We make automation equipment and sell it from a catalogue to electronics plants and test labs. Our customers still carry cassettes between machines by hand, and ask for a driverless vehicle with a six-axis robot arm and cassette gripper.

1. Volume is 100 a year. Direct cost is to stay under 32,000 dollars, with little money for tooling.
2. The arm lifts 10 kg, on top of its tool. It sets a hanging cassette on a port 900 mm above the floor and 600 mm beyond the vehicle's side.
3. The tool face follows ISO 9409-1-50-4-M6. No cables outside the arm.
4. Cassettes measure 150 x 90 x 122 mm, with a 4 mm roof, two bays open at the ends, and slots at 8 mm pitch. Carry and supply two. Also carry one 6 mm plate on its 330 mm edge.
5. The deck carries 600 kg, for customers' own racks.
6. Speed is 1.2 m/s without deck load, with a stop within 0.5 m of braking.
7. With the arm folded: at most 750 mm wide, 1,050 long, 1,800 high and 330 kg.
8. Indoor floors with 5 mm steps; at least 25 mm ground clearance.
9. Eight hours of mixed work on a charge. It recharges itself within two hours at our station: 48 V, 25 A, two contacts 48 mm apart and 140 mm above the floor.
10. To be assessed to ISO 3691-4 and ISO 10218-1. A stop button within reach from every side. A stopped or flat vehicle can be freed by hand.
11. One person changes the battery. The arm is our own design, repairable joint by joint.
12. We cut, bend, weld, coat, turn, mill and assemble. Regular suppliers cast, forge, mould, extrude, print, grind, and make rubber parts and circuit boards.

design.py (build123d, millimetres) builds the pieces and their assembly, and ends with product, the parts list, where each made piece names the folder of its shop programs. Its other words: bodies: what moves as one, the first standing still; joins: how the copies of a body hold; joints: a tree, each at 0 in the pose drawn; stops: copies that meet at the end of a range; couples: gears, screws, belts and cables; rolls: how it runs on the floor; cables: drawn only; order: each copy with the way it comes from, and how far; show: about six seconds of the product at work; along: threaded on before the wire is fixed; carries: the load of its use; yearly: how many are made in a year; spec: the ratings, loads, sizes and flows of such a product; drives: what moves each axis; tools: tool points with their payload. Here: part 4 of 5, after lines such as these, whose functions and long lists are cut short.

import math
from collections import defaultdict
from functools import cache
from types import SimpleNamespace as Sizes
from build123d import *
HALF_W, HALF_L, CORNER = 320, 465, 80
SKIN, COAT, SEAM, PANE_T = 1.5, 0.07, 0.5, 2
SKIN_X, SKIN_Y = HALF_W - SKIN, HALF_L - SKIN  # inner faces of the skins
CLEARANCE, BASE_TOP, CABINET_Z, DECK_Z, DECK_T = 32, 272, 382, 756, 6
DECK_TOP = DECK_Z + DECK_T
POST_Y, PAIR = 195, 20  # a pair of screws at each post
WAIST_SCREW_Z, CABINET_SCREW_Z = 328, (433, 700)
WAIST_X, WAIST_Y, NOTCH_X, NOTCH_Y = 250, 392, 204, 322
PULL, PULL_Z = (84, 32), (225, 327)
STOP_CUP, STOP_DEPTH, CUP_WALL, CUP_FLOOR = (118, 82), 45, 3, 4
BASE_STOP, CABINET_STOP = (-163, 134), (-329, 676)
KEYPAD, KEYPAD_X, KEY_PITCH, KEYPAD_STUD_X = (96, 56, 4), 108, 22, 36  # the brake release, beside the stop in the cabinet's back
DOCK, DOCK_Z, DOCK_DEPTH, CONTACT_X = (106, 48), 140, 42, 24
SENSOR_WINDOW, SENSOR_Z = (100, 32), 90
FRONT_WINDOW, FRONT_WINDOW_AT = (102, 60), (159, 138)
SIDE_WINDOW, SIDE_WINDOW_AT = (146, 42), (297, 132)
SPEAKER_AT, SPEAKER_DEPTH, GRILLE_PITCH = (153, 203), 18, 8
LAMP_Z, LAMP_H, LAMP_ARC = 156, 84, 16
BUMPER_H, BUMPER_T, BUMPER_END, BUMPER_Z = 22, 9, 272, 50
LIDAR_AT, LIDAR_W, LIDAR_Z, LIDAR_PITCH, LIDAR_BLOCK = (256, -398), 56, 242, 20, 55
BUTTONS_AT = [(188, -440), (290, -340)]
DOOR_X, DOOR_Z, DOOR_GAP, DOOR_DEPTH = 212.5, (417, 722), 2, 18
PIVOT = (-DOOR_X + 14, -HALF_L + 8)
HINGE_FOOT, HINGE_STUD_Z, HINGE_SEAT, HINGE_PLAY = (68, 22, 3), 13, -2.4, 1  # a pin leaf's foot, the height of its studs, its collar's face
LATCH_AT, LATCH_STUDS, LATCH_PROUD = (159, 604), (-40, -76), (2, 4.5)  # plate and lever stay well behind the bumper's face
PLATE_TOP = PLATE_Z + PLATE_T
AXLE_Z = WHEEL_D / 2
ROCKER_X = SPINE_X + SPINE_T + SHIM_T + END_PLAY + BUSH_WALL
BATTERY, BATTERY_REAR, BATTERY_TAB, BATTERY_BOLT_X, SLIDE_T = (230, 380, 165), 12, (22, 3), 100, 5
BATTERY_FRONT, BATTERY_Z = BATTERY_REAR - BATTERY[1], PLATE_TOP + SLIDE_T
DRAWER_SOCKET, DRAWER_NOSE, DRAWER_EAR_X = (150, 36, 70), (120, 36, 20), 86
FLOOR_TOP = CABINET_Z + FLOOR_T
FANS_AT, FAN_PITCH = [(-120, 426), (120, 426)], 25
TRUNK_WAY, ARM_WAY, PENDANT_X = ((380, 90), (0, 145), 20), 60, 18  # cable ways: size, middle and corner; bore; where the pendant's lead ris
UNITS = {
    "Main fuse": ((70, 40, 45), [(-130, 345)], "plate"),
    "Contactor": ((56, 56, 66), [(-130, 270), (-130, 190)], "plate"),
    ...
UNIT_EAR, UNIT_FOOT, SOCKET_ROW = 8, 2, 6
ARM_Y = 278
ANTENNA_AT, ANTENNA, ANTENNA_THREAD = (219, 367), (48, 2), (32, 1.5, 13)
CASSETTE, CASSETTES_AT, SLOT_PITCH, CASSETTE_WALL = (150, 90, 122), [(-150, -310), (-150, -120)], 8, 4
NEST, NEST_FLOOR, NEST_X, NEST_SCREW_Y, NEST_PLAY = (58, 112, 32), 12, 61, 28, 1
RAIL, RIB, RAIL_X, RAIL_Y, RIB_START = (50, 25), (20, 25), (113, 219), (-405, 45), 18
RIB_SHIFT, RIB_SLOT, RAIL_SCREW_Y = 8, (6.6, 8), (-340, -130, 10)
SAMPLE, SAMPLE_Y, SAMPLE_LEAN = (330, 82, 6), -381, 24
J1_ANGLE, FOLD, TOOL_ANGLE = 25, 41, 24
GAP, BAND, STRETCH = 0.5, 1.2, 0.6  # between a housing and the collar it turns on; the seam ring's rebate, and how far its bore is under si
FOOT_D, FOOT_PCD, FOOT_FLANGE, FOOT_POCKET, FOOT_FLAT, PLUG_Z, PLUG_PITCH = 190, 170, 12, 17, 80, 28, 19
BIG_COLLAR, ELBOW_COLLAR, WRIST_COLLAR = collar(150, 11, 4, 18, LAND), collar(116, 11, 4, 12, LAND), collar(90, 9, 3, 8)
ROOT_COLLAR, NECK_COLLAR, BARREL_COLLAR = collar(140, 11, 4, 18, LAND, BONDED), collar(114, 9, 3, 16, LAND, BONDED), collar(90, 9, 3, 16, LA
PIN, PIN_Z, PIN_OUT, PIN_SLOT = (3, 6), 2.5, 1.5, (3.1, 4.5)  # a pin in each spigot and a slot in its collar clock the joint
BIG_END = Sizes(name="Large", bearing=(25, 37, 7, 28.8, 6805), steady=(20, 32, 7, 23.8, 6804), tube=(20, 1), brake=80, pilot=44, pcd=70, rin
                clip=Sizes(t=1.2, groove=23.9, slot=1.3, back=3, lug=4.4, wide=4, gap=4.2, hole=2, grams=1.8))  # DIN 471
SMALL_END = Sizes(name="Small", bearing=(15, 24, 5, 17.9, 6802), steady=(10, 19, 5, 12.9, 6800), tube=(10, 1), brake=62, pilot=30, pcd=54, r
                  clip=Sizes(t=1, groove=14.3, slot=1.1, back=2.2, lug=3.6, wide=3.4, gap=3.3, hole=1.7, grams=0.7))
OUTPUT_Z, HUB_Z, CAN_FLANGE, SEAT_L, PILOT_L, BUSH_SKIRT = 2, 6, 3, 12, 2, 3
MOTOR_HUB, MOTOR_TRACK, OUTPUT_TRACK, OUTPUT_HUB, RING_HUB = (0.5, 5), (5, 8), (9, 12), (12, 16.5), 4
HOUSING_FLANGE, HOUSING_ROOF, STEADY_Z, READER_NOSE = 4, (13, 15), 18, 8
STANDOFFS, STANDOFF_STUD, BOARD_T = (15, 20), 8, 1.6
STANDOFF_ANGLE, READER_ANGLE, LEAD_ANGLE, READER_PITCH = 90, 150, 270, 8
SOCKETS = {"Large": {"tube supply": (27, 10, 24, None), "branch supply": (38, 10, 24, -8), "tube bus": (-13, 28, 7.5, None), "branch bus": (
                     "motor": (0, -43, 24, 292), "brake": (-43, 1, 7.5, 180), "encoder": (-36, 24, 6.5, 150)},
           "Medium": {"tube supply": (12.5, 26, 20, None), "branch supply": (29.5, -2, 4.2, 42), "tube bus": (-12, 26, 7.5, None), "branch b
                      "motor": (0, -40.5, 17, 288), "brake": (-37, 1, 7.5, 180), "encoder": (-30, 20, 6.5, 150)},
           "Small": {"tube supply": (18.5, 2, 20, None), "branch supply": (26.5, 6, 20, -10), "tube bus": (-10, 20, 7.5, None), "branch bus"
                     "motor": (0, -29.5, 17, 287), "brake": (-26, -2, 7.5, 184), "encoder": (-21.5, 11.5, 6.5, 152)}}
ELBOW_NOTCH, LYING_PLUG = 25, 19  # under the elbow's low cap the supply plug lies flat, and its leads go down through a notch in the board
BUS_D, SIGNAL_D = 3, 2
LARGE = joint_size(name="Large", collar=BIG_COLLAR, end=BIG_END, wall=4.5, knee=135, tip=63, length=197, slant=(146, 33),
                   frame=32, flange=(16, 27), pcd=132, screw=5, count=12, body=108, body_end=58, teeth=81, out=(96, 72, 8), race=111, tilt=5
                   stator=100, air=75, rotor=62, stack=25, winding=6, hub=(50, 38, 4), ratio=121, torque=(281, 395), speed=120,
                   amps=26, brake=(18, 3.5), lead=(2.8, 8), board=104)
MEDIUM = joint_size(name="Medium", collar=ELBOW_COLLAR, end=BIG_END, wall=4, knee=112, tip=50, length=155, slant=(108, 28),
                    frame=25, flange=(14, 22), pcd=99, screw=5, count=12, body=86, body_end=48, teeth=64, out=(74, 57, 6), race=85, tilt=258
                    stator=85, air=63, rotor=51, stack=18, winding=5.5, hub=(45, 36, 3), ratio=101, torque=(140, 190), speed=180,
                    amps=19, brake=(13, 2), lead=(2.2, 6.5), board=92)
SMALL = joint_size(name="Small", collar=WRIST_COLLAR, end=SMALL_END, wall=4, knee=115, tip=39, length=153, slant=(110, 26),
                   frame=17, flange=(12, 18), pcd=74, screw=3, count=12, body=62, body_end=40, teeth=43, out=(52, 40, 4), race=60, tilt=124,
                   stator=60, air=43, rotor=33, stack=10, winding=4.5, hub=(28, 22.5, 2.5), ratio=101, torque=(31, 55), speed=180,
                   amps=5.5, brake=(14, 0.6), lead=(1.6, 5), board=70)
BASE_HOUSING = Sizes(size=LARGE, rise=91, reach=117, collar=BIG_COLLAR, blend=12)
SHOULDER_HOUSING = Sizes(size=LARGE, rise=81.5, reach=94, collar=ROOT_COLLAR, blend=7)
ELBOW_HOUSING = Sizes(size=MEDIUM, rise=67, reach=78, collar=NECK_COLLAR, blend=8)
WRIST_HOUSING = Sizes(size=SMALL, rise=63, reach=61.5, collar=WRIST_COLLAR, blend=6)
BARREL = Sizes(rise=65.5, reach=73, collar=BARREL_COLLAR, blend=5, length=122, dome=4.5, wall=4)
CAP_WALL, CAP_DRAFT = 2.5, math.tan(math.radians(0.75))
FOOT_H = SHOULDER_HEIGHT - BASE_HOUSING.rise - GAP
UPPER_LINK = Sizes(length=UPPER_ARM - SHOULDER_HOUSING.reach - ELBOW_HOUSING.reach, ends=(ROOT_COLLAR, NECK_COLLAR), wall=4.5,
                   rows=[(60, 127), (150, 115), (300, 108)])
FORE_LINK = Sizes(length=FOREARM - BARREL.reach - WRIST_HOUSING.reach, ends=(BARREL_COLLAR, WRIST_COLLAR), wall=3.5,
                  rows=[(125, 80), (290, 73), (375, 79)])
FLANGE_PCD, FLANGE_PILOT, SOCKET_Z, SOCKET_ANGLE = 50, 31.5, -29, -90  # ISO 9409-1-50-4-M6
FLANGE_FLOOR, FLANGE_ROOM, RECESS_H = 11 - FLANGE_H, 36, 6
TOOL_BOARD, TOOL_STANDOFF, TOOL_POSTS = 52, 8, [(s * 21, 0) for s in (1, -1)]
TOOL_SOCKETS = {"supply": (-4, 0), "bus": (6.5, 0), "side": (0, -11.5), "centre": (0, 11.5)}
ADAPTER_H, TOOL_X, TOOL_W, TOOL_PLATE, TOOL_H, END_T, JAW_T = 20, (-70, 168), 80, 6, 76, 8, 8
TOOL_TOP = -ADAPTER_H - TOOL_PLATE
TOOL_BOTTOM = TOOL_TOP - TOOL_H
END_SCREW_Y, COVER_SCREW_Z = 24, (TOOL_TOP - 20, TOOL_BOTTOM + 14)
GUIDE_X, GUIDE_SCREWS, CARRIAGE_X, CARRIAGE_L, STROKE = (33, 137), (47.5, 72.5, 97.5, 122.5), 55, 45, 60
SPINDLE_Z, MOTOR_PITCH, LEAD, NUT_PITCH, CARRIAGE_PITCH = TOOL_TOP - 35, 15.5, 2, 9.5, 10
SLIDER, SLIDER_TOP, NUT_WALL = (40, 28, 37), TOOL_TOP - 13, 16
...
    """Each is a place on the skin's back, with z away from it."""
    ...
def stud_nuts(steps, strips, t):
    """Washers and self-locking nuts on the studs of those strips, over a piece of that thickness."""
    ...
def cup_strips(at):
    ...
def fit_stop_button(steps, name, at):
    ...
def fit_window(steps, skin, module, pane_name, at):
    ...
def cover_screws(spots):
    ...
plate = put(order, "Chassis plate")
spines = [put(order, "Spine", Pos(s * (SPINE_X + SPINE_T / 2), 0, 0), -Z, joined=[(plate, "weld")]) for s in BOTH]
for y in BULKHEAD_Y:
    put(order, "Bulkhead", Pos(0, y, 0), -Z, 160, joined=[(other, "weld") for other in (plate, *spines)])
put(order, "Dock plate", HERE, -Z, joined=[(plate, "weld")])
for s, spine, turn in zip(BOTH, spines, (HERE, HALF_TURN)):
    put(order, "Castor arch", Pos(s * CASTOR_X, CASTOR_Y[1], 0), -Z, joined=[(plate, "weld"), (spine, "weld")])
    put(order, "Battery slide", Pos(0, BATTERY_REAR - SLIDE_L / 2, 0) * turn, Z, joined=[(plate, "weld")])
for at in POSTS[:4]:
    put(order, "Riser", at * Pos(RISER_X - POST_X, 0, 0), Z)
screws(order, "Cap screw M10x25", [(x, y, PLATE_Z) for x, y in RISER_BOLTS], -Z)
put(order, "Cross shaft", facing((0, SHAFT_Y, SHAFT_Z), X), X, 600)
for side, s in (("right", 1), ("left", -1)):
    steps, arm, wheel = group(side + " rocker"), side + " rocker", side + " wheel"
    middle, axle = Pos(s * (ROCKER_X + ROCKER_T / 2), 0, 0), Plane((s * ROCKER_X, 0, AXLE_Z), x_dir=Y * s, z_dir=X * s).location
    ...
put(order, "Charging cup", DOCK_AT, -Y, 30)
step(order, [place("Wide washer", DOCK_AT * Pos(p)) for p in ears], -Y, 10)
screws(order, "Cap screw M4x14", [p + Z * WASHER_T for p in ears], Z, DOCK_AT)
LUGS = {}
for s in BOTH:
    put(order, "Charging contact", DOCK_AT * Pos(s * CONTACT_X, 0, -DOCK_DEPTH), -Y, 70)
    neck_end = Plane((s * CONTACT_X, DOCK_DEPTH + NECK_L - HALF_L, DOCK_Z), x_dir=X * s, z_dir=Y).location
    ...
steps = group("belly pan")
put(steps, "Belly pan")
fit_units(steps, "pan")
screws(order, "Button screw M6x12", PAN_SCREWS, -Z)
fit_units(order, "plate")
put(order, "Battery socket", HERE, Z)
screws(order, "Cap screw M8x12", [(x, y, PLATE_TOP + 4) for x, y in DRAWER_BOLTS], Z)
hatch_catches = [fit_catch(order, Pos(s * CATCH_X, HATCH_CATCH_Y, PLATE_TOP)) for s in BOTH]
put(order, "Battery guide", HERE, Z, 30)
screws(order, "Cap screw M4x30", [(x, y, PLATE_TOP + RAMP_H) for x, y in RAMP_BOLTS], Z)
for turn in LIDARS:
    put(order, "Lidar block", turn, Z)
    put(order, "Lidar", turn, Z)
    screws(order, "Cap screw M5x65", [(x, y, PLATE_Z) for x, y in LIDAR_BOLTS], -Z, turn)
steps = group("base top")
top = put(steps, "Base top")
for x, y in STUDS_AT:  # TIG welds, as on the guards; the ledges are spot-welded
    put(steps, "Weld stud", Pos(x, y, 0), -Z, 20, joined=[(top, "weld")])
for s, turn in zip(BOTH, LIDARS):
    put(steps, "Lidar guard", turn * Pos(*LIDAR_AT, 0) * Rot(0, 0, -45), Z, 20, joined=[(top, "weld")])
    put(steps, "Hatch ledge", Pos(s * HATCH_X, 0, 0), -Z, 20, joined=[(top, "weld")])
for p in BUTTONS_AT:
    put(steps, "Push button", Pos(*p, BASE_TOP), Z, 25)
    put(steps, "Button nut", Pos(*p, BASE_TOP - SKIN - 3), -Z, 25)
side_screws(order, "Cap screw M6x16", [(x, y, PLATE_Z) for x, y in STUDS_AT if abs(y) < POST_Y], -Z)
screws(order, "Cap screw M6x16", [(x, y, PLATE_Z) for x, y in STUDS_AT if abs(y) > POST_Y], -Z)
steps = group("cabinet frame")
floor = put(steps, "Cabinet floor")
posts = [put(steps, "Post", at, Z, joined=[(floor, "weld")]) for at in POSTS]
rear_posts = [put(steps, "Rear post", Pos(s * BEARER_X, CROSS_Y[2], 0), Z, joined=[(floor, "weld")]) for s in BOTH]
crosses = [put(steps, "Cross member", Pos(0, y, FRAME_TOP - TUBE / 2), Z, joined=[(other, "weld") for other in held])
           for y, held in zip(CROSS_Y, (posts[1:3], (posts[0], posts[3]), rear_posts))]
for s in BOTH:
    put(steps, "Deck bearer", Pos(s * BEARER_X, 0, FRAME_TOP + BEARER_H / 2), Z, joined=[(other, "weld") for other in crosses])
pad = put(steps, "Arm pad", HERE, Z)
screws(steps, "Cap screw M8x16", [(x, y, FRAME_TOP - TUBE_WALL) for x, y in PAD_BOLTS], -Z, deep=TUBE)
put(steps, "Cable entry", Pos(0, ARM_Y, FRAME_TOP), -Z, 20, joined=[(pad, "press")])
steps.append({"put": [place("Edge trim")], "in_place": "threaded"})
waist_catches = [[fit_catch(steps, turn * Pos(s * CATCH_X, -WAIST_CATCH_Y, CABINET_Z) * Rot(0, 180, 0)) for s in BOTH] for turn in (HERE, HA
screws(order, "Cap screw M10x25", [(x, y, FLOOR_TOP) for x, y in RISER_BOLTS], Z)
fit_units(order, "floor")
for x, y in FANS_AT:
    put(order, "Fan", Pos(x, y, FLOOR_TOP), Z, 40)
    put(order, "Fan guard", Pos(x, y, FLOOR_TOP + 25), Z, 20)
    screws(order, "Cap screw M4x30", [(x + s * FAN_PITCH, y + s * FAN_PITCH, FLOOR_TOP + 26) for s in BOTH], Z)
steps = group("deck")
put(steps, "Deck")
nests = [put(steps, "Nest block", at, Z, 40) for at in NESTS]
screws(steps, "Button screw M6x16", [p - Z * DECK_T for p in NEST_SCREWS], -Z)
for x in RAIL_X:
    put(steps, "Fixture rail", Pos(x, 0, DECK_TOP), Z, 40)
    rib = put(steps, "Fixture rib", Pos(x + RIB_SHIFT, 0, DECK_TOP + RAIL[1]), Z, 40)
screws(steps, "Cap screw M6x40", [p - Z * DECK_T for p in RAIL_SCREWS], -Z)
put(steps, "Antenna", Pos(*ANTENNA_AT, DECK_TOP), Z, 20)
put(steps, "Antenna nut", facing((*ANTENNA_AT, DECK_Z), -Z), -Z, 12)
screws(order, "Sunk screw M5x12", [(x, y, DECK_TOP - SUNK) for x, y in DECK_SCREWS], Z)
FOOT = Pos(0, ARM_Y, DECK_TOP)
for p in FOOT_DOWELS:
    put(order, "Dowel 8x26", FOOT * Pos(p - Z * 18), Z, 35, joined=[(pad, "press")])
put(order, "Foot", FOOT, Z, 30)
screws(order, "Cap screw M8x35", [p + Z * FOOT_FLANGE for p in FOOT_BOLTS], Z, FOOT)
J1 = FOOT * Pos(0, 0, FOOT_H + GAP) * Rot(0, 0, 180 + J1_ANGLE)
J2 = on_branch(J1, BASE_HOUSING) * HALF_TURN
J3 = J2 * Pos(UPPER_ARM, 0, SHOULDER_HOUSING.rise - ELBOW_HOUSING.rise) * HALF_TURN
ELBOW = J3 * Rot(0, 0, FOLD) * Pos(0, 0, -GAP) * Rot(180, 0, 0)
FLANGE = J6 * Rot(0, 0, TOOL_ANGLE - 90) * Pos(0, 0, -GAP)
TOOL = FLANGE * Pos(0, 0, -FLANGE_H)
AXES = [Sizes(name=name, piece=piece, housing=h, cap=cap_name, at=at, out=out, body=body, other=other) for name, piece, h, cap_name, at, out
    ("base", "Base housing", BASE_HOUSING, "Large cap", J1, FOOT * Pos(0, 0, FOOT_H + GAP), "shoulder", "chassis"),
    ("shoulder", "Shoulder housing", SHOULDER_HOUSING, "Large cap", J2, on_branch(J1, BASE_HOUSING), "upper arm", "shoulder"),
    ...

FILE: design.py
def fit_pin(steps, c, frame, spigot, body):
    put(steps, "Dowel 3x6", frame * facing((c.bore + PIN_OUT, 0, -PIN_Z), -X), direction(frame, X), 8, body, [(spigot, "press")])


def build_joint(j, turning):
    """Motor, reducer and brake go into the housing from its mouth as one module, and the flange with its tube after them; the rest follows from the cap's end.
    Both encoder rings are held by set screws, so the joint comes apart again in the reverse order."""
    s, at, out, rotor = j.housing.size, j.at, j.out, j.name + " rotor"
    size, end, up = s.name, s.end.name, direction(j.at, Z)
    steps = group(j.name + " reducer")
    reducer = [place(f"{size} {part}", frame, body) for part, frame, body in (("output bearing", at, j.body), ("circular spline", out, j.other), ("flexspline", at, j.body), ("wave generator", at, rotor))]
    step(steps, reducer)
    put(steps, f"{end} nose seal", out * Pos(0, 0, OUTPUT_Z + 1), -up, 10, j.other, [(reducer[1], "press")])
    put(steps, f"{size} cover seal", at * facing(Z * s.body_end, -Z), up, s.stack_end - s.body_end + 5, j.body, [(reducer[0], "press")])
    shaft = put(steps, f"{size} rotor shaft", at, up, 40, rotor)
    screws(steps, f"Cap screw M{s.hub[2]}x12", bolt_circle(s.hub[1], 4, s.stack_end), Z, at, rotor)
    magnets = put(steps, f"{size} rotor", at, up, 90, rotor, [(shaft, "glue")])
    steps = group(j.name + " module")
    can = put(steps, f"{size} motor can", at, body=j.body)
    rings = [place(f"{end} bearing {ring}", at * Pos(0, 0, s.bearing_z), body) for ring, body in (("outer", j.body), ("inner", rotor))]
    step(steps, rings, up, 15)
    joins.extend([[rings[0], can, "press"], [rings[1], shaft, "press"]])
    put(steps, f"{size} lead bush", at * facing(polar(s.lead_r, LEAD_ANGLE, s.wall_z), -Z), -up, 15, j.body, [(can, "snap")])
    stator = put(steps, f"{size} stator", at, -up, 100, j.body, [(can, "glue")])
    fit(steps, j.name + " reducer", -up, 130)
    steps.append({"put": [place(f"{end} circlip", at * Pos(0, 0, s.clip_z + s.end.clip.slot - s.end.clip.t), rotor)], "in_place": "opened"})
    brake, face = at * Pos(0, 0, s.can_end), at * Pos(0, 0, s.brake_end)
    step(steps, [place(f"{size} brake", brake, j.body), place(f"{size} brake disc", brake, rotor)], up, 40)
    screws(steps, "Cap screw M3x20" if s is LARGE else "Cap screw M3x16", bolt_circle(s.end.pcd, 3, -4, 0), Z, face, j.body)
    put(steps, f"{end} motor encoder ring", face, up, 10, rotor)
    screws(steps, "Set screw M3x4", [(-shaft_flat(s.end) - 4, 0, sum(MOTOR_HUB) / 2)], -X, face, rotor)
    steps = group(j.name + " tube")
    pipe = put(steps, f"{size} cable tube", out, body=j.other)
    put(steps, f"{end} tube bush", out * facing(Z * s.tube_start, -Z), -up, 8, j.other, [(pipe, "press")])
    steps = group(j.name + " output")
    flange = put(steps, f"{size} output flange", out, body=j.other)
    fit_pin(steps, s.collar, out * Pos(0, 0, -GAP), flange, j.other)
    fit(steps, j.name + " tube", -up, s.tube_end - s.web_z + 20)
    joins.append([pipe, flange, "glue"])
    steps = group(j.name + " encoder")
    hood = put(steps, f"{end} encoder housing", face, body=j.body)
    rings = [place(f"{end} tube bearing {ring}", face * Pos(0, 0, STEADY_Z), body) for ring, body in (("outer", j.body), ("inner", j.other))]
    step(steps, rings, up, 10)
    joins.append([rings[0], hood, "press"])
    put(steps, f"{end} encoder reader", face, direction(face, polar(1, READER_ANGLE)), 15, j.body)
    steps = group(j.name + " joint")
    shell = put(steps, j.piece, at, body=j.body)
    fit(steps, j.name + " module", -up, s.brake_end + 20)
    screws(steps, f"Cap screw M{s.screw}x{ {'Large': 25, 'Medium': 20, 'Small': 16}[size]}", bolt_circle(s.pcd, s.count, s.flange[0]), -Z, at, j.body)
    put(steps, f"{size} lip seal", at, -up, 20, j.body, [(shell, "press")])
    fit(steps, j.name + " output", -up, s.tube_end + 5)
    screws(steps, f"Cap screw M{s.out[2]}x{ {8: 20, 6: 16, 4: 12}[s.out[2]]}", bolt_circle(s.out[1], s.count, s.web_z), -Z, out, j.other)
    put(steps, f"{end} output encoder ring", face, up, 25, j.other)
    screws(steps, "Set screw M3x4", [(-tube_radius(s.end) - 4, 0, sum(OUTPUT_HUB) / 2)], -X, face, j.other)
    fit(steps, j.name + " encoder", up, 60)
    screws(steps, "Cap screw M2.5x12", [p + Z * (HOUSING_FLANGE + 3) for p in reader_spots(s.end)], Z, face, j.body)
    put(steps, f"{end} tube bush", at * Pos(0, 0, s.tube_end), up, 8, j.other, [(pipe, "press")])
    pillars = lambda piece, z: step(steps, [place(piece, at * Pos(p), j.body) for p in bolt_circle(s.end.pcd, 3, z, STANDOFF_ANGLE)], up, 12)
    pillars("Short standoff", s.brake_end + HOUSING_FLANGE)
    put(steps, f"{size} driver board", at * Pos(0, 0, s.board_z), up, 40, j.body)
    pillars("Long standoff", s.board_z + BOARD_T)
    put(steps, f"{size} cap gasket", at * slant_plane(s).location, up, 80, j.body, [(shell, "glue")])
    on, moves = (j.other, j.body) if j.name in ("base", "shoulder") else (j.body, j.other)
    hinge(j.name, on, moves, at.position, up, range=turning)
    hinge(rotor, j.body, rotor, point(at, 0, 0, s.bearing_z), up)
    couples.append({"follows": rotor, "drive": j.name, "ratio": -s.ratio if moves == j.body else s.ratio, "between": [reducer[3], reducer[1]], "unit": True})
    drives.append({"joint": j.name, "by": [stator, magnets], "rated": s.torque[0], "peak": s.torque[1], "speed": s.speed, "brake": True})


def close_seam(steps, c, frame, ring, body):
    """The radial screws of a collar whose end lies on the frame's z = 0; the ring is stretched open and let into the groove over them."""
    for p, way in collar_spots(c, frame):
        screws(steps, "Sunk screw M4x12" if c.screw == 4 else "Sunk screw M3x10", [p + way * SUNK], -way, body=body)
    steps.append({"put": [place(ring, frame * Pos(0, 0, -c.land), body)], "in_place": "opened"})


def start_link(name, link, root):
    """A group that begins with a link and the pins in its two spigots."""
    steps = group(name.lower())
    piece = put(steps, name, root, body=name.lower())
    for c, frame in link_ends(link):
        fit_pin(steps, c, root * frame, piece, name.lower())
    return steps, piece


for j, turning in zip(AXES, ([-360 - J1_ANGLE, 360 - J1_ANGLE], [-360, 360], [20 - FOLD, 340 - FOLD], [-360, 360], [-360, 360], [-360, 360])):
    build_joint(j, turning)

steps = group("tool flange")
put(steps, "Tool flange", FLANGE, body="gripper")
for piece, p, way in (("Tool socket", polar(WRIST_COLLAR.r, SOCKET_ANGLE, SOCKET_Z), polar(1, SOCKET_ANGLE)), ("Tool contact", CENTRE_HOLE.at, -Z)):
    put(steps, piece, FLANGE * facing(p, way), direction(FLANGE, way), 15, "gripper")
step(steps, [place("Tool standoff", FLANGE * Pos(*p, FLANGE_FLOOR), "gripper") for p in TOOL_POSTS], Z, 12)
TOOL_BOARD_AT = FLANGE * Pos(0, 0, FLANGE_FLOOR + TOOL_STANDOFF)
put(steps, "Tool board", TOOL_BOARD_AT, Z, 40, "gripper")
screws(steps, "Cap screw M3x6", [(*p, BOARD_T) for p in TOOL_POSTS], Z, TOOL_BOARD_AT, "gripper")

root = ELBOW * branch_end(BARREL)
steps, link = start_link("Forearm", FORE_LINK, root)
put(steps, "Elbow barrel", ELBOW, direction(root, -Z), 25, "forearm", [(link, "glue")])
close_seam(steps, BARREL_COLLAR, root, "Wrist ring", "forearm")
for j in AXES[3:]:
    mouth = j.at * branch_end(WRIST_HOUSING)
    fit(steps, j.name + " joint", direction(mouth, -Z), 20)
    close_seam(steps, WRIST_COLLAR, mouth, "Wrist ring", j.body)
fit(steps, "tool flange", -Z, 20)
close_seam(steps, WRIST_COLLAR, FLANGE, "Wrist ring", "gripper")

root, tip = J2 * branch_end(SHOULDER_HOUSING), J3 * branch_end(ELBOW_HOUSING)
steps, link = start_link("Upper arm", UPPER_LINK, root)
fit(steps, "shoulder joint", -Z, 25)
close_seam(steps, ROOT_COLLAR, root, "Root ring", "upper arm")
fit(steps, "elbow joint", Z, 25)
close_seam(steps, NECK_COLLAR, tip, "Neck ring", "upper arm")
joins.extend([link, j.piece + "-1", "glue"] for j in AXES[1:3])
fit(steps, "forearm", direction(J3, -Z), 20)
close_seam(steps, ELBOW_COLLAR, ELBOW * BARREL_MOUTH, "Elbow ring", "forearm")

steps = group("arm")
fit(steps, "base joint", None, 0)
fit(steps, "upper arm", direction(J2, Z), 20)
close_seam(steps, BIG_COLLAR, J1 * branch_end(BASE_HOUSING), "Shoulder ring", "shoulder")
fit(order, "arm", Z, 30)
close_seam(order, BIG_COLLAR, FOOT * Pos(0, 0, FOOT_H), "Shoulder ring", "chassis")
for j in AXES:
    put(order, j.cap, j.at, direction(j.at, Z), 80, j.body)
    screws(order, "Cap screw M3x8", [p + Z * CAP_WALL for p in cap_feet(j.housing.size)], Z, j.at, j.body, 40)
PLUG = FOOT * Pos(FOOT_FLAT, 0, PLUG_Z)
put(order, "Service connector", PLUG, X, 20)
screws(order, "Cap screw M4x14", [(4, s * PLUG_PITCH, 0) for s in BOTH], X, PLUG)

# ---- the gripper is built and tried on the bench, and screwed to the adapter plate from outside; that also closes its four contacts
along, across = direction(TOOL, X), direction(TOOL, Y)
steps = group("gripper drive")
motor = [place("Gripper motor", TOOL, "gripper"), place("Gripper spindle", TOOL, "spindle"), place("Spindle nut", TOOL, "finger")]
step(steps, motor)
wall = place("Gripper motor wall", TOOL, "gripper")
steps.append({"put": [wall], "path": [xyz(along * 4), [0, 0, 45]]})
for p in WIRE_WAYS:
    put(steps, "Gripper lead bush", TOOL * facing(Vector(p) + X * MOTOR_WALL[0], X), along, 15, "gripper", [(wall, "snap")])
screws(steps, "Cap screw M3x12", [(MOTOR_FACE + MOTOR_WALL[0], y, z) for y, z in MOTOR_SCREWS], X, TOOL, "gripper")
slider = put(steps, "Gripper slider", TOOL, along, 120, "finger")
for s in BOTH:
    for x, y, z in FINGER_DOWELS:
        put(steps, "Dowel 4x12", TOOL * facing((x, s * (y + 6), z), -Y * s), -across * s, 10, "finger", [(slider, "press")])
screws(steps, "Cap screw M3x20", [(SLIDER_X[0] + NUT_WALL, 0, SPINDLE_Z + s * NUT_PITCH) for s in BOTH], X, TOOL, "finger", 30)
steps = group("jaw")
put(steps, "Gripper motor end", TOOL * Pos(END_X[0], 0, 0), body="gripper")
jaw = put(steps, "Fixed jaw", TOOL, along, 20, "gripper")
screws(steps, "Sunk screw M4x16", [(TOOL_X[0] + SUNK, s * JAW_SCREW[0], JAW_SCREW[1]) for s in BOTH], -X, TOOL, "gripper")
put(steps, "Jaw pad", TOOL, along, 10, "gripper", [(jaw, "glue")])
for s in BOTH:
    put(steps, "Jaw hook", TOOL * Pos(0, s * (GUARD_Y + HOOK_T / 2), 0), across * s, 10, "gripper")
    screws(steps, "Button screw M3x10", [(sum(JAW_X) / 2, s * (GUARD_Y + HOOK_T), z) for z in HOOK_SCREW_Z], Y * s, TOOL, "gripper")
put(steps, "Guide blade", TOOL, across, 10, "gripper")
screws(steps, "Button screw M3x8", [(sum(JAW_X) / 2, GUARD_Y + BLADE_T, GUARD_Z + s * 5) for s in BOTH], Y, TOOL, "gripper")
steps = group("camera")
put(steps, "Gripper camera end", TOOL * Pos(END_X[1], 0, 0), body="gripper")
put(steps, "Wrist camera", TOOL, -along, 20, "gripper")
screws(steps, "Sunk screw M3x12", [(TOOL_X[1] - SUNK, 0, z) for z in CAMERA_SCREW_Z], X, TOOL, "gripper")
steps, cover = group("sensor cover"), TOOL * Pos(sum(TOOL_X) / 2, 0, 0)
put(steps, "Gripper cover", cover * HALF_TURN, body="gripper")
put(steps, "Presence sensor", TOOL, -Z, 10, "gripper")
screws(steps, "Button screw M3x6", [(x, y, TOOL_BOTTOM + SKIN) for x, y in SENSOR_SCREWS], Z, TOOL, "gripper")
steps = group("gripper")
back = put(steps, "Gripper plate", TOOL, body="gripper")
put(steps, "Tool plug", TOOL * Pos(0, 0, -ADAPTER_H), Z, 12, "gripper")
step(steps, [place("Guide rail", TOOL, "gripper"), place("Guide carriage", TOOL, "finger")], -Z, 20)
screws(steps, "Sunk screw M4x10", [(x, 0, -ADAPTER_H - SUNK) for x in GUIDE_SCREWS], Z, TOOL, "gripper")
for x, end in zip(STOP_PINS, (0, STROKE)):
    stops.append({"joint": "grip", "at": end, "between": ["Guide carriage-1", put(steps, "Dowel 5x18", TOOL * Pos(x, 0, -ADAPTER_H - 18), -Z, 20, "gripper", [(back, "press")])]})
fit(steps, "gripper drive", -Z, 15)
screws(steps, "Cap screw M3x40", [(x, y, SLIDER_TOP - SLIDER[2]) for x, y in CARRIAGE_SCREWS], -Z, TOOL, "finger")
screws(steps, "Sunk screw M4x12", [(MOTOR_WALL_X, s * WIRE_Y, -ADAPTER_H - SUNK) for s in BOTH], Z, TOOL, "gripper")
for s, shift in zip(BOTH, (0, SLIDER[1] + FINGER_T)):
    put(steps, "Moving finger", TOOL * Pos(0, shift, 0), -across * s, 20, "finger")
    screws(steps, "Button screw M4x12", [(CARRIAGE_X, s * FINGER_Y[0], z) for z in FINGER_SCREW_Z], -Y * s, TOOL, "finger")
fit(steps, "jaw", -along, 40)
fit(steps, "camera", along, 40)
screws(steps, "Button screw M4x12", [(x, s * END_SCREW_Y, -ADAPTER_H) for x in END_X for s in BOTH], Z, TOOL, "gripper")
put(steps, "Gripper cover", cover, across, 30, "gripper")
fit(steps, "sensor cover", -across, 30)
for s in BOTH:
    screws(steps, "Button screw M4x8", [(x, s * TOOL_W / 2, z) for x in END_X for z in COVER_SCREW_Z], Y * s, TOOL, "gripper")
steps = group("adapter")
mount = put(steps, "Adapter plate", TOOL, body="gripper")
for p, length in zip(MOUNT_PINS, (32, 24)):
    put(steps, f"Dowel 6x{length}", TOOL * Pos(p + Z * TOOL_TOP), Z, 20, "gripper", [(mount, "press")])
put(steps, "Tool adapter", TOOL, Z, 30, "gripper")
fit(order, "adapter", -Z, 15)
screws(order, "Cap screw M6x30", [p - Z * ADAPTER_H for p in FLANGE_BOLTS], -Z, TOOL, "gripper")
fit(order, "gripper", -Z, 30)
side_screws(order, "Cap screw M4x12", [(x, y, MOUNT_TOP) for x, y in MOUNT_SCREWS], Z, TOOL, "gripper")
joints.append({"name": "grip", "type": "slide", "on": "gripper", "moves": "finger", "at": xyz(point(TOOL, CARRIAGE_X, 0, TOOL_TOP - 5)), "axis": xyz(along), "range": [0, STROKE]})
hinge("spindle", "gripper", "spindle", point(TOOL, MOTOR_FACE - 16, 0, SPINDLE_Z), along)
couples.append({"follows": "spindle", "drive": "grip", "ratio": -360 / LEAD, "between": motor[1:], "unit": True})
drives.append({"joint": "grip", "by": motor[:2], "rated": 150, "peak": 200, "speed": 50})

# ---- skirts and hatches
for name, turn, s in (("Front skirt", HERE, -1), ("Rear skirt", HALF_TURN, 1)):
    steps = group(name.lower())
    sheet = put(steps, name)
    if s < 0:
        weld_strips(steps, sheet, cup_strips(on_front(*BASE_STOP)))
    for sx in BOTH:
        put(steps, "Corner lamp", lamp_place(sx, s), direction(lamp_place(sx, s), -X), 15, joined=[(sheet, "glue")])
    put(steps, "Bumper", turn, Y * s, 220, joined=[(sheet, "glue")])  # it is one with its self-adhesive carrier rail
    if s < 0:
        fit_stop_button(steps, "base stop", on_front(*BASE_STOP))
        fit_window(steps, sheet, "Obstacle sensor", "Sensor window", on_front(0, SENSOR_Z))
        fit_window(steps, sheet, "Front display", "Front window", on_front(*FRONT_WINDOW_AT))
        fit_window(steps, sheet, "Side display", "Side window", on_side(*SIDE_WINDOW_AT))
        put(steps, "Speaker", on_side(*SPEAKER_AT), -X, 20, joined=[(sheet, "glue")])
    fit(order, name.lower(), Y * s, 900 if s < 0 else 220)
cover_screws(SKIRT_SCREWS)
# what is taken off for service goes on last; each side of the waist slides away from its lidar, then out
for s, turn, name in zip(BOTH, LIDARS, ("right waist", "left waist")):
    steps = group(name)
    sheet = put(steps, "Waist side", turn)
    for end in BOTH:
        put(steps, "Door jamb", turn * Pos(0, end * (WAIST_Y - 1.5 * SKIN), 0), -Y * s * end, 20, joined=[(sheet, "weld")])
    order.append({"put": ["@" + name], "path": [[0, s * 75, 0], [s * 200, 0, 0]]})
cover_screws([(Vector(s * WAIST_X, a * POST_Y + b * PAIR, WAIST_SCREW_Z), X * s) for s in BOTH for a in BOTH for b in BOTH])
put(order, "Battery", HERE, -Y, 500)
screws(order, "Cap screw M8x16", [(x, y, BATTERY_Z + BATTERY_TAB[1]) for x, y in BATTERY_BOLTS], Z)
for s, turn, catches in zip((-1, 1), (HERE, HALF_TURN), waist_catches):
    panel = put(order, "Waist door", turn, Y * s, 100, joined=[(catch, "magnet") for catch in catches])
    put(order, "Pull", turn * on_front(0, PULL_Z[1], WAIST_Y), Y * s, 30, joined=[(panel, "snap")])
panel = put(order, "Hatch", HERE, -Y, 100, joined=[(catch, "magnet") for catch in hatch_catches])
put(order, "Pull", on_front(0, PULL_Z[0]), -Y, 30, joined=[(panel, "snap")])

# ---- the cabinet's skins and door: the keeper and the stud strips are spot-welded and the eyes are TIG-welded. Door and skins are coated apart, with eyes and studs masked, and the door is hung afterwards.
UPRIGHT = Rot(0, 0, 90)
SIDE_STOPS = {"cabinet stop": on_side(*CABINET_STOP) * UPRIGHT, "left stop": HALF_TURN * on_side(-CABINET_STOP[0], CABINET_STOP[1]) * UPRIGHT}
REAR_STOP, KEYPAD_AT = on_back(0, CABINET_STOP[1]) * UPRIGHT, on_back(KEYPAD_X, CABINET_STOP[1])
HINGES = (Pos(*PIVOT, DOOR_Z[1]), Pos(*PIVOT, DOOR_Z[0]) * Rot(0, 180, 0))
hinge_strips = [at * Plane((0, HINGE_BACK, HINGE_STUD_Z), x_dir=X, z_dir=Y).location for at in HINGES]
steps = group("door")
door = put(steps, "Door", body="door")
for at in HINGES:
    eye = put(steps, "Hinge eye leaf", at, Y, 30, "door", [(door, "weld")])
    put(steps, "Hinge bush", at * Pos(0, 0, EYE_TOP), direction(at, Z), 10, "door", [(eye, "press")])
steps = group("cabinet front")
front = put(steps, "Cabinet front")
keeper = put(steps, "Door keeper", HERE, Y, 30, joined=[(front, "weld")])
for strips in (hinge_strips, *map(cup_strips, SIDE_STOPS.values())):
    weld_strips(steps, front, strips)
fit(steps, "door", -Y, 40)
for at, strip, play in zip(HINGES, hinge_strips, (HINGE_PLAY, 0)):
    put(steps, "Hinge pin leaf", at * Pos(0, 0, play), direction(at, Z), 20)
    stud_nuts(steps, [strip], HINGE_FOOT[2])
LATCH = Pos(LATCH_AT[0], -HALF_L, LATCH_AT[1])
latch = [place("Latch body", LATCH, "door"), place("Latch lever", LATCH, "latch")]
step(steps, latch, -Y, 30)
step(steps, [place("Nut M4", LATCH * facing((0, SKIN, dz), Y), "door") for dz in LATCH_STUDS], Y, 12)
put(steps, "Latch tongue", LATCH, Y, 10, "latch")
screws(steps, "Cap screw M5x8", [(0, LATCH_TIP + TONGUE_T, 0)], Y, LATCH, "latch")
for name, at in SIDE_STOPS.items():
    fit_stop_button(steps, name, at)
fit(order, "cabinet front", -Y, 900)
steps = group("cabinet back")
weld_strips(steps, put(steps, "Cabinet back"), cup_strips(REAR_STOP))
fit_stop_button(steps, "rear stop", REAR_STOP)
put(steps, "Release keypad", KEYPAD_AT, Y, 20)
step(steps, [place("Nut M4", KEYPAD_AT * facing((s * KEYPAD_STUD_X, 0, -SKIN), -Z)) for s in BOTH], -Y, 12)
fit(order, "cabinet back", Y, 120)
cover_screws(CABINET_SCREWS)
hinge("door", "chassis", "door", (*PIVOT, sum(DOOR_Z) / 2), -Z, range=[0, 120], after={"latch": 90}, holds_by=["Latch tongue-1", keeper])
hinge("latch", "door", "latch", LATCH.position, Y, holds_by=latch)  # a quarter turn between stops and detents inside the bought latch
stops.extend([{"joint": "door", "at": 0, "between": [door, keeper]}, {"joint": "door", "at": 120, "between": [door, front]}])

# ---- the work that it carries
PICKED, SPARE = (Vector(x, y, DECK_TOP + NEST_FLOOR) for x, y in CASSETTES_AT)
LIFT = 40
put(order, "Cassette", Pos(PICKED), Z, 25, "cassette")
joints.append({"name": "cassette", "type": "slide", "on": "chassis", "moves": "cassette", "at": xyz(PICKED), "axis": xyz(Z), "range": [0, LIFT], "loose": True})
put(order, "Cassette", Pos(SPARE), Z, 25, joined=[(nest, "rests") for nest in nests[2:]])
put(order, "Sample plate", Pos(RAIL_X[1] + RIB_SHIFT, SAMPLE_Y, DECK_TOP + RAIL[1] + RIB[1] - RIB_SLOT[1]), Z, 15, joined=[(rib, "rests")])

# ================================================================ cables
# 48 V, 80 A: battery, its socket, fused isolator, two contactors in series, power terminal; 16 mm2 cores. The precharge unit bridges the second contactor until the links are charged.
#   From the terminal's three slow 30 A fuses: both wheel amplifiers (18 A each, 50 A peak), and the arm controller, which holds the arm to 30 A, and to 50 A for 2 s.
#   The charging contacts go to the pack's charge port, 25 A, which its protection board keeps dead until a charger answers.
# The arm's 48 V goes from board to board in loose, fine-stranded PTFE cores, which twist freely in the cable tubes and have a loop of slack in each short branch.
#   To the elbow: 4 mm2 (40 A) with XT60 plugs (30 A, 60 A peak). Behind the elbow board's 12 A fuse: 1.3 mm2 (18 A) with Mini-Fit plugs (13 A),
#   whose crimped contacts pass the wrists' tubes and then click into the plug. A drive takes its power from this rail, not its motor's current: lifting the full load at full speed takes 32 A.
# 24 V, 10 A: the converter, on its own fuse ahead of the contactors, feeds the computers, the logic of arm controller and wheel amplifiers, the safety controller, the switch and the fans,
#   and through them sensors, lamps and displays. The arm's bus lead carries CAN and this 24 V, limited to 1 A, so that boards and encoders stay awake in a stop.
#   The push button by the hatch switches the converter on and off; the computers are first told to shut down, and without 24 V the contactors drop. No piece carries more than 58 V, so nothing is earthed.
# Each wheel amplifier drives its motor and brake by one cable and reads its encoder by another; it takes orders from the navigation computer over CAN.
# Each driver board drives its joint's motor (26, 19 or 5.5 A at peak torque, in cores of 2.5, 1.3 and 0.5 mm2 with MR60 or MR30 plugs) and 48 V brake coil, and reads both encoders.
#   The tool board, behind a 2 A fuse, makes a switched 24 V, 1.5 A and an RS-485 bus for the flange's socket and its contact plate. The gripper's sprung pins bear on that plate;
#   its motor hands both on to the camera, which feeds and reads the presence sensor.
# Each lidar has two cables: supply, safety outputs and choice of field at the safety controller, and its scans by Ethernet at the navigation computer, whose radio has a coaxial lead to the antenna.
# The four stop buttons, both bumpers and the second output of each wheel's encoder go to the safety controller too. By Ethernet it tells the navigation computer to slow or stop, and is asked for the docking field.
#   For a lidar it has wheels and arm slowed to rest under power, and watches the wheels' ramp on their encoders; if they stray from it, it stops as for a button.
#   Both the navigation computer and the amplifiers brake on a ramp that is set with the rack's speed, to take 0.5 s from it.
#   For a button or bumper its own lead has each amplifier brake under power; at rest, or after 0.5 s, it takes their torque off and opens both contactors, and the springs set the brakes.
#   Only the push button beside the lidar, at its monitored reset input, lets it start again.
# Brake release, 48 V 1 A and 24 V 3 A from the release unit's own battery, so that it works after a stop, switched off, or with a flat pack. While keys on the cabinet's back are held, it keeps the safety controller
#   in its stop, and feeds either both wheel brakes at the amplifiers' release terminals, or the arm's rail and bus through the arm controller; the chosen joint's board then shorts its motor, so that the joint yields slowly, and frees its brake.
cables = []
BLACK, RED, GREY, ORANGE, YELLOW = (colour + " plastic" for colour in ("black", "red", "grey", "orange", "yellow"))


def cable(d, finish, *route):
    """A cable through points on the chassis, or (body, point) pairs, with every corner bent to three diameters."""
    route = [(p[0], Vector(p[1])) if isinstance(p, tuple) and isinstance(p[0], str) else ("chassis", Vector(p)) for p in route]
    ways = [(b[1] - a[1]).normalized() for a, b in zip(route, route[1:])]
    through = [(*route[0], ways[0])]
    for (_, before), (body, at), (_, after), come, go in zip(route, route[1:], route[2:], ways, ways[1:]):
        if come.dot(go) > 0.99:
            through.append((body, at, (come + go).normalized()))
        else:
            start, middle, end = corner_of(before, at, after, 3.1 * d)
            through += [(body, start, come), (body, middle, (come + go).normalized()), (body, end, go)]
    through.append((*route[-1], ways[-1]))
    cables.append({"d": d, "finish": finish, "through": [[body, xyz(p), xyz(way)] for body, p, way in through]})


def socket(name, dx=0, copy=0, row=0):
    (_, width, height), spots, level = UNITS[name]
    return Vector(spots[copy][0] + dx, spots[copy][1] - width / 2 + 13 + row * SOCKET_ROW, LEVELS[level][0] + height)


def above(p, z):
    return Vector(p.X, p.Y, z)


def bridge(d, finish, a, b, z):
    cable(d, finish, a, above(a, z), above(b, z), b)


def lane(start, x, z, high):
    """From a socket in the rear bay along the battery, over the wheel amplifier, and down under the base top."""
    return [start, above(start, high), (x, 110, high), (x, -145, high), (x, -215, z)]


def trunk(d, finish, start, x, y, high, end, z):
    """From a socket in the rear bay up through the cabinet's floor."""
    cable(d, finish, start, above(start, high), (x, y, high), (x, y, z), above(end, z), end)


PLUG_AT = lambda x: Vector(x, DRAWER_BOLTS[0][1], PLATE_TOP + DRAWER_SOCKET[2])
NAVIGATION, SAFETY, RELEASE = (lambda dx, row=0, name=name: socket(name, dx, row=row) for name in ("Navigation computer", "Safety controller", "Release unit"))
bridge(7, RED, PLUG_AT(-35), socket("Main fuse", 22), 318)
bridge(7, BLACK, PLUG_AT(14), socket("Power terminal", 24), 300)
bridge(3, GREY, PLUG_AT(36), NAVIGATION(-12), 335)
bridge(7, RED, socket("Main fuse", -16), socket("Contactor", -16), 290)
bridge(7, RED, socket("Contactor", 16), socket("Contactor", 16, 1), 290)
bridge(7, RED, socket("Contactor", -16, 1), socket("Power terminal", -24), 305)
bridge(2, RED, socket("Contactor", 9, 1), socket("Precharge unit", -12), 268)
bridge(2, RED, socket("Precharge unit", 12), socket("Power terminal", -17), 250)
bridge(3, YELLOW, SAFETY(-33), socket("Precharge unit"), 266)
bridge(4, RED, socket("Main fuse", 2), socket("Converter", -44), 374)
bridge(4, BLACK, socket("Power terminal", 14), socket("Converter", -34), 262)
bridge(4, BLACK, socket("Converter", -20), NAVIGATION(-55), 275)
bridge(4, BLACK, socket("Converter", -10), SAFETY(27), 283)
bridge(8, BLACK, socket("Power terminal", -4), socket("Arm controller", -14), 590)
bridge(5, BLACK, socket("Converter", -27), socket("Terminal rail", 100), 480)
bridge(4, BLACK, socket("Terminal rail", -60), socket("Vision computer", -20), 610)
bridge(4, BLACK, socket("Terminal rail", -90), socket("Arm controller", -90), 575)
bridge(4, BLACK, socket("Terminal rail", 80), socket("Network switch", 40), 610)
bridge(5, GREY, socket("Network switch", -40), socket("Vision computer", 60), 490)
bridge(5, GREY, socket("Network switch", -10), socket("Arm controller", 110), 575)
trunk(5, GREY, NAVIGATION(-48), 60, 150, 350, socket("Network switch", 15), 625)
trunk(4, YELLOW, SAFETY(-27), -60, 150, 350, socket("Arm controller", -60), 575)
bridge(3, YELLOW, SAFETY(-21), socket("Contactor", 4), 275)
bridge(3, YELLOW, SAFETY(-15), socket("Contactor", 4, 1), 281)
bridge(5, GREY, SAFETY(39, 1), NAVIGATION(-55, 1), 269)
bridge(4, BLACK, socket("Terminal rail", 60), RELEASE(60), 475)
bridge(6, BLACK, RELEASE(-60), socket("Arm controller", -40), 620)
trunk(3, YELLOW, SAFETY(-27, 1), -45, 175, 372, RELEASE(-30), 490)
cable(4, BLACK, RELEASE(30), above(RELEASE(30), 500), (KEYPAD_X, 380, 500), (KEYPAD_X, 380, CABINET_STOP[1]), point(KEYPAD_AT, 0, 0, -12))
aerial = Vector(*ANTENNA_AT, DECK_TOP - ANTENNA_THREAD[2])
cable(3, BLACK, NAVIGATION(41), above(NAVIGATION(41), 358), (151, 175, 358), (151, 175, 680), (aerial.X, 300, 680), aerial + (0, -45, -9.5), aerial - Z * 9.5, aerial)
for k, s in enumerate((-1, 1)):
    rocker, amplifier = ("left rocker", "right rocker")[k], lambda dx: socket("Wheel amplifier", s * dx, k)
    forward = lambda d, finish, start, dx, z: cable(d, finish, start, above(start, z), (amplifier(dx).X, 85, z), above(amplifier(dx), z), amplifier(dx))
    forward(8, BLACK, socket("Power terminal", 9 * s - 4), 10, 278)
    forward(4, GREY, NAVIGATION(-41 + 6 * k), 20, 288)
    forward(3, YELLOW, SAFETY(39 * s), 0, 292)
    for d, finish, x, dx in ((7, ORANGE, DRIVE_SOCKETS[0], -16), (5, GREY, DRIVE_SOCKETS[1], -32)):
        up = amplifier(dx).X
        cable(d, finish, *[(rocker, (s * (ROCKER_X - x), 0, z)) for z in (AXLE_Z + 50, 166)], (up, 73, 166), (up, 73, 264), above(amplifier(dx), 264), amplifier(dx))
    x, speed_input = s * (ROCKER_X - DRIVE_SOCKETS[2]), SAFETY((-9, 3)[k], -1)
    cable(5, GREY, *[(rocker, (x, 0, z)) for z in (AXLE_Z + 50, 166)], (x, 73, 166), (x, 73, 310), above(speed_input, 310), speed_input)
    trunk(3, RED, amplifier(30), s * 120, 120, 372, RELEASE(s * 12), 510)
    bridge(3, BLACK, socket("Terminal rail", s * 108), Vector(FANS_AT[k][0], FANS_AT[k][1] - 28.5, FLOOR_TOP + 25), 460)
    lug = point(LUGS[s], LUG_F + LUG_SLEEVE_L, 0, LUG_BARREL / 2)
    cable(6, (RED, BLACK)[k], lug, lug + X * s * 25, (s * 110, -383, DOCK_Z), (s * 141, -383, DOCK_Z), (s * 141, -383, 218), above(PLUG_AT(s * 141), 218), above(PLUG_AT(s * 141), 290),
          above(PLUG_AT(s * 60), 290), PLUG_AT(s * 60))
    lamp = lambda sy: point(lamp_place(s, sy), CORNER - 6.5, 0, LAMP_H / 2 + 5)
    cable(3, BLACK, *lane(NAVIGATION(-28 + 40 * k), s * 205, 232, 345), (s * 205, -290, 232), (s * 298, -362, 232), above(lamp(-1), 232), lamp(-1))
    cable(3, BLACK, NAVIGATION(-23 + 78 * k), above(NAVIGATION(-23 + 78 * k), 352), (s * 200, 215, 352), (s * 200, 215, 232), (s * 200, 290, 232), (s * 298, 362, 232), above(lamp(1), 232), lamp(1))
    button = Vector(*BUTTONS_AT[k], BASE_TOP - 20)
    cable(3, BLACK, *lane((socket("Converter", 44), SAFETY(33))[k], 188 + 9 * k, 224, (300, 322)[k]), (188 + 9 * k, -300, 224), above(button, 224), button)
cable(4, GREY, NAVIGATION(-18), above(NAVIGATION(-18), 295), (0, 75, 295), (0, 75, 150), above(socket("Code camera"), 150), socket("Code camera"))
cable(5, YELLOW, *lane(SAFETY(21), 206, 256, 358), (206, -270, 256), (LIDAR_AT[0], -320, 256), (LIDAR_AT[0], LIDAR_AT[1] + LIDAR_W / 2, 256))
cable(5, YELLOW, SAFETY(15), above(SAFETY(15), 312), (-208, 205, 312), (-208, 205, 256), (-208, 275, 256), (-LIDAR_AT[0], 320, 256), (-LIDAR_AT[0], -LIDAR_AT[1] - LIDAR_W / 2, 256))
cable(5, GREY, *lane(NAVIGATION(17), 197, 256, 366), (197, -276, 256), (LIDAR_AT[0] - 12, -325, 256), (LIDAR_AT[0] - 12, LIDAR_AT[1] + LIDAR_W / 2, 256))
cable(5, GREY, NAVIGATION(23, 1), above(NAVIGATION(23, 1), 326), (-184, 262, 326), (-184, 262, 256), (-184, 295, 256), (12 - LIDAR_AT[0], 330, 256), (12 - LIDAR_AT[0], -LIDAR_AT[1] - LIDAR_W / 2, 256))
cable(4, GREY, *lane(NAVIGATION(2), 168, 244, 308), (168, -395, 244), (168, -395, FRONT_WINDOW_AT[1]), (168, SKIN + 15 - HALF_L, FRONT_WINDOW_AT[1]))
cable(4, GREY, *lane(NAVIGATION(7), 178, 254, 314), (178, -300, 254), (156, -385, 254), (156, -385, SENSOR_Z), (40, -385, SENSOR_Z), (40, SKIN + 20 - HALF_L, SENSOR_Z))
cable(3, BLACK, NAVIGATION(46), above(NAVIGATION(46), 288), (204, SPEAKER_AT[0], 288), (204, *SPEAKER_AT), (HALF_W - SPEAKER_DEPTH, *SPEAKER_AT))
cable(4, GREY, NAVIGATION(36), above(NAVIGATION(36), 282), (180, 70, 282), (180, 70, 120), (185, 140, 120), (280, 140, 120), (280, 262, 132), (SKIN_X - 12, 262, 132))
cable(4, YELLOW, *lane(SAFETY(-9), BASE_STOP[0], 244, 340), (BASE_STOP[0], -392, 244), (BASE_STOP[0], -392, BASE_STOP[1] + 20))
cable(4, YELLOW, SAFETY(-3), above(SAFETY(-3), 364), (165, 150, 364), (165, 150, CABINET_STOP[1]), (165, *CABINET_STOP), (HALF_W - STOP_DEPTH - 44, *CABINET_STOP))
cable(4, YELLOW, SAFETY(-15, 1), above(SAFETY(-15, 1), 358), (-165, 150, 358), (-165, 150, CABINET_STOP[1]), (-165, *CABINET_STOP), (STOP_DEPTH + 44 - HALF_W, *CABINET_STOP))
cable(4, YELLOW, SAFETY(-3, 1), above(SAFETY(-3, 1), 368), (-23, 180, 368), (-23, 180, 530), (-23, 290, 530), (0, 345, 560), (0, 345, CABINET_STOP[1]), (0, HALF_L - STOP_DEPTH - 44, CABINET_STOP[1]))
cable(4, YELLOW, *lane(SAFETY(3), -190, 254, 329), (-190, -300, 254), (-142, -408, 254), (-142, -408, BUMPER_Z), (0, -408, BUMPER_Z), (0, 8 - HALF_L, BUMPER_Z))
cable(4, YELLOW, SAFETY(9), above(SAFETY(9), 270), (55, 62, 270), (55, 62, 110), (55, 280, 110), (0, 340, BUMPER_Z), (0, HALF_L - 8, BUMPER_Z))
start = socket("Arm controller", 60)
cable(6, BLACK, start, above(start, 655), (PENDANT_X, ARM_Y, 655), (PENDANT_X, ARM_Y, DECK_TOP + PLUG_Z), PLUG.position)


def on_board(s, name, shift=Vector()):
    return Vector(*SOCKETS[s.name][name][:2], s.board_z + BOARD_T) + shift


def over_plug(s, name, d, shift=Vector()):
    """From the corner above a mated plug down into its socket."""
    pin = on_board(s, name, shift)
    return [pin + Z * (SOCKETS[s.name][name][2] + 3.2 * d), pin]


def round_edge(s, name, d, shift=Vector()):
    """From beside the board, round its edge and into a socket; the leads of one plug rise side by side."""
    angle = SOCKETS[s.name][name][3]
    angle += math.degrees((shift.X + shift.Y) / s.riser)
    top, pin = over_plug(s, name, d, shift)
    return [polar(s.riser, angle, pin.Z), polar(s.riser - 2.5, angle, top.Z), top, pin]


def arm_lead(k, end):
    """Plus, minus or bus: its diameter, finish and socket, its place in the bundle, and its pin's place in the plug."""
    d = (end.supply, end.supply, BUS_D)[k]
    return d, (RED, BLACK, GREY)[k], ("supply", "supply", "bus")[k], polar(0.6 * max(end.supply, BUS_D), 120 * k + 90), Y * (d, -d, 0)[k]


def through_tube(j, k, end):
    """From the mouth of a joint's cable tube, over the board and into its socket."""
    s, (d, _, kind, strand, shift) = j.housing.size, arm_lead(k, end)
    top, pin = over_plug(s, "tube " + kind, d, shift)
    top = above(top, max(top.Z, s.tube_end + 3.2 * d + 2))
    return [(j.other, point(j.at, above(strand, s.tube_start)))] + [(j.body, point(j.at, p)) for p in (above(strand, s.tube_end), above(strand, top.Z), top, pin)]


def through_branch(j, k, end, sag=0):
    """From a socket, round the board's edge and down beside the motor to the branch's axis, or that far past it."""
    h, (d, _, kind, strand, shift) = j.housing, arm_lead(k, end)
    s = h.size
    if s is MEDIUM and kind == "supply":
        pin = on_board(s, "branch supply", X * shift.Y + Z * SOCKETS[s.name]["branch supply"][2])
        way = [polar(s.riser, SOCKETS[s.name]["branch supply"][3] - math.copysign(3, shift.Y), s.can_end + 4), pin + Y * (LYING_PLUG + 3.2 * d), pin]
    else:
        way = round_edge(s, "branch " + kind, d, shift)
    return [(j.body, point(j.at, p)) for p in (*way[::-1], above(way[0], h.rise - sag + strand.Y))]


def slack(j, k, end, mouth, size):
    """A lead from a socket through a loop in a short branch to the next joint's tube, whose mouth is given."""
    h, strand = j.housing, arm_lead(k, end)[3]
    x = h.size.riser + size / 4 + strand.X
    entry = point(j.at.inverse(), mouth)
    loop = [(x, entry.Y - size - 2, h.rise - size + strand.Y), (x + 1, entry.Y - size - 2, entry.Z), (x + 1, entry.Y, entry.Z)]
    return through_branch(j, k, end, size) + [(j.body, point(j.at, p)) for p in loop]


def in_link(j, k, end):
    """A lead's place in the link, just beyond a joint's branch."""
    return j.body, point(j.at, arm_lead(k, end)[3].rotate(Axis.Y, 90) + Vector(j.housing.reach + 30, 0, j.housing.rise))


base, shoulder, elbow, wrist_1, wrist_2, wrist_3 = AXES
on_tool_board = lambda name, z=0, shift=Vector(): ("gripper", point(TOOL_BOARD_AT, Vector(*TOOL_SOCKETS[name], BOARD_T + z) + shift))
for k in range(3):
    (d, finish, kind, _, _), start = arm_lead(k, BIG_END), socket("Arm controller", 30 - 10 * k)
    up, on = through_tube(base, k, BIG_END), through_tube(shoulder, k, BIG_END)
    cable(d, finish, start, above(start, 640), above(up[0][1], 640), *up)
    cable(d, finish, *slack(base, k, BIG_END, on[0][1], 30), *on)
    cable(d, finish, *through_branch(shoulder, k, BIG_END), in_link(shoulder, k, BIG_END), in_link(elbow, k, BIG_END), *through_branch(elbow, k, BIG_END)[::-1])
    d, _, _, strand, shift = arm_lead(k, SMALL_END)
    down = through_tube(elbow, k, SMALL_END)[::-1]
    cable(d, finish, *down, ("forearm", down[-1][1] - direction(J3, Z) * (BARREL.rise - 6 + strand.Y)), in_link(wrist_1, k, SMALL_END), *through_branch(wrist_1, k, SMALL_END)[::-1])
    for first, second in ((wrist_1, wrist_2), (wrist_2, wrist_3)):
        on = through_tube(first, k, SMALL_END)
        cable(d, finish, *slack(second, k, SMALL_END, on[0][1], 20), *on)
    cable(d, finish, *through_tube(wrist_3, k, SMALL_END)[::-1], on_tool_board(kind, 8, shift), on_tool_board(kind, 0, shift))
for name, start in (("side", (0, -FLANGE_ROOM, SOCKET_Z)), ("centre", (0, 5, FLANGE_FLOOR + 2.5))):  # the sockets' leads, round the tool board's edge
    edge = Vector(0, math.copysign(TOOL_BOARD / 2 + 1.8, start[1]), start[2])
    top = on_tool_board(name, 16.2)
    cable(2.6, BLACK, *[("gripper", point(FLANGE, p)) for p in (start, edge, above(edge, top[1].Z - FLANGE.position.Z))], top, on_tool_board(name))
LENS_X, MOTOR_SIDE = CAMERA_X - CAMERA_L / 2, MOTOR_FACE - 22
for d, way in ((3, [(0, 0, -ADAPTER_H - PLUG_TAIL), (0, 0, WIRE_Z), (0, WIRE_Y + 0.5, WIRE_Z), (MOTOR_SIDE, WIRE_Y + 0.5, WIRE_Z), (MOTOR_SIDE, 21, WIRE_Z)]),  # plug to motor
               (3, [(MOTOR_SIDE, -21, WIRE_Z), (MOTOR_SIDE, -WIRE_Y - 0.5, WIRE_Z), (LENS_X, -WIRE_Y - 0.5, WIRE_Z), (LENS_X, -15, WIRE_Z)]),  # motor to camera
               (2, [(LENS_X, -15, -70), (LENS_X, -28, -70), (LENS_X, -19, -90), (LENS_X, -19, TOOL_BOTTOM - 4), (SENSOR_X + 16, SENSOR_Y, TOOL_BOTTOM - 4)])):  # camera to sensor
    cable(d, BLACK, *[("gripper", point(TOOL, *p)) for p in way])
for j in AXES:  # motor, brake and encoder leads, out under the board and round its edge
    s = j.housing.size

    def lead(d, finish, name, way, shift=Vector()):
        rest = round_edge(s, name, d, shift)
        cable(d, finish, *[(j.body, point(j.at, p)) for p in (*way, above(rest[0], way[-1].Z + 2 * (name == "motor")), *rest)])

    for k in range(3):
        core = polar(s.lead_r, LEAD_ANGLE) + polar(0.6 * s.lead[0], 120 * k + 150)
        lead(s.lead[0], ORANGE, "motor", [above(core, s.stack_end + s.winding), above(core, s.brake_end + HOUSING_FLANGE + 3)], X * (k - 1) * (7 if s is LARGE else 3.5))
    lead(SIGNAL_D, RED, "brake", [polar(s.end.brake / 2, SOCKETS[s.name]["brake"][3], s.brake_end - 5)])
    lead(SIGNAL_D, GREY, "encoder", [polar(encoder_wall(s.end)[1] + 8.2, READER_ANGLE, s.brake_end + READER_Z)])

# ================================================================ the pieces
STEEL, SHEET, ALUMINIUM, CASTING = "mild steel S235", "steel DC01", "aluminium 6061-T6", "aluminium A356"
WHITE, FRAME_PAINT, SILVER = "#f4f4f4 paint", "dark grey paint", "#d2d2d4 paint"

MADE = [
    (STEEL, FRAME_PAINT, "Chassis plate, Spine, Bulkhead, Dock plate, Belly pan, Castor arch, Battery slide, Castor shelf, Rocker, Rocker boss, Cabinet floor, Post, Rear post, Cross member, Deck bearer"),
    (STEEL, "zinc steel", "Riser, Arm pad, Shaft cap"),
    (STEEL, WHITE, "Weld stud"),
    ("steel C45", "zinc steel", "Wheel hub"),
    ("steel C45", "steel", "Cross shaft, Large rotor shaft, Medium rotor shaft, Small rotor shaft"),
    (SHEET, WHITE, "Front skirt, Rear skirt, Base top, Lidar guard, Hatch, Hatch ledge, Cabinet front, Cabinet back, Door, Door keeper, Stud strip"),
    (SHEET, "#c8c8ca paint", "Waist side, Waist door, Door jamb"),
    ("PA12", BLACK, "Stop cup, Charging cup, Battery guide"),
    ("ABS", "#ececee plastic", "Large cap, Elbow cap, Wrist cap, Hand cap"),
    ("acrylic", "#3c3c3e plastic", "Sensor window, Front window, Side window"),
    ("acrylic", "#f07c14 plastic", "Sample plate"),
    ("rubber NBR", "black rubber", "Rocker buffer, Jaw pad"),
    ("rubber EPDM", "#d2d2d4 plastic", "Large cap gasket, Medium cap gasket, Small cap gasket"),
    ("silicone", "#3f63ad plastic", "Shoulder ring, Root ring, Neck ring, Elbow ring, Wrist ring"),
    (CASTING, SILVER, "Base housing, Shoulder housing, Elbow housing, Wrist housing, Elbow barrel, Upper arm, Forearm"),  # the foundry also ages them to T6
    (ALUMINIUM, SILVER, "Foot"),
    (ALUMINIUM, "aluminium", "Deck, Nest block, Fixture rail, Fixture rib, Lidar block, Tool flange, Adapter plate, Large encoder housing, Small encoder housing"),
    (ALUMINIUM, "aluminium", "Gripper plate, Gripper motor wall, Gripper slider, Moving finger, Fixed jaw, Jaw hook, Guide blade"),
    (ALUMINIUM, "aluminium", ", ".join(f"{s.name} {part}" for s in (LARGE, MEDIUM, SMALL) for part in ("output flange", "motor can"))),
    ("stainless steel 304", "steel", "Large cable tube, Medium cable tube, Small cable tube"),
    (ALUMINIUM, "#151515 paint", "Tool adapter, Gripper motor end, Gripper camera end"),
    ("aluminium 5052-H32", "#151515 paint", "Gripper cover"),
    ("aluminium 6063-T6", "aluminium", "Cassette"),
    ("FR4", "green", "Large driver board, Medium driver board, Small driver board, Tool board"),
]
pieces = {name: {"folder": name.lower().replace(" ", "_"), "material": material, "finish": finish} for material, finish, names in MADE for name in names.split(", ")}


def buy(name, bought, material, finish, grams, threads=None, **more):
    pieces[name] = {"bought": bought, "material": material, "finish": finish, "grams": grams, **({"threads": threads} if threads else {}), **more}


for name in places:
    kind, _, size = name.rpartition(" ")
    if standard := {"Cap screw": "ISO4762", "Sunk screw": "ISO10642", "Button screw": "ISO7380", "Set screw": "ISO4026", "Dowel": "ISO2338", "Nut": "ISO4032", "Lock nut": "ISO10511"}.get(kind):
        pieces[name] = {"bought": f"{standard} {size}"}
SEAL = "thin shaft sealing ring {} x {} x {}, single lip without spring, for grease"
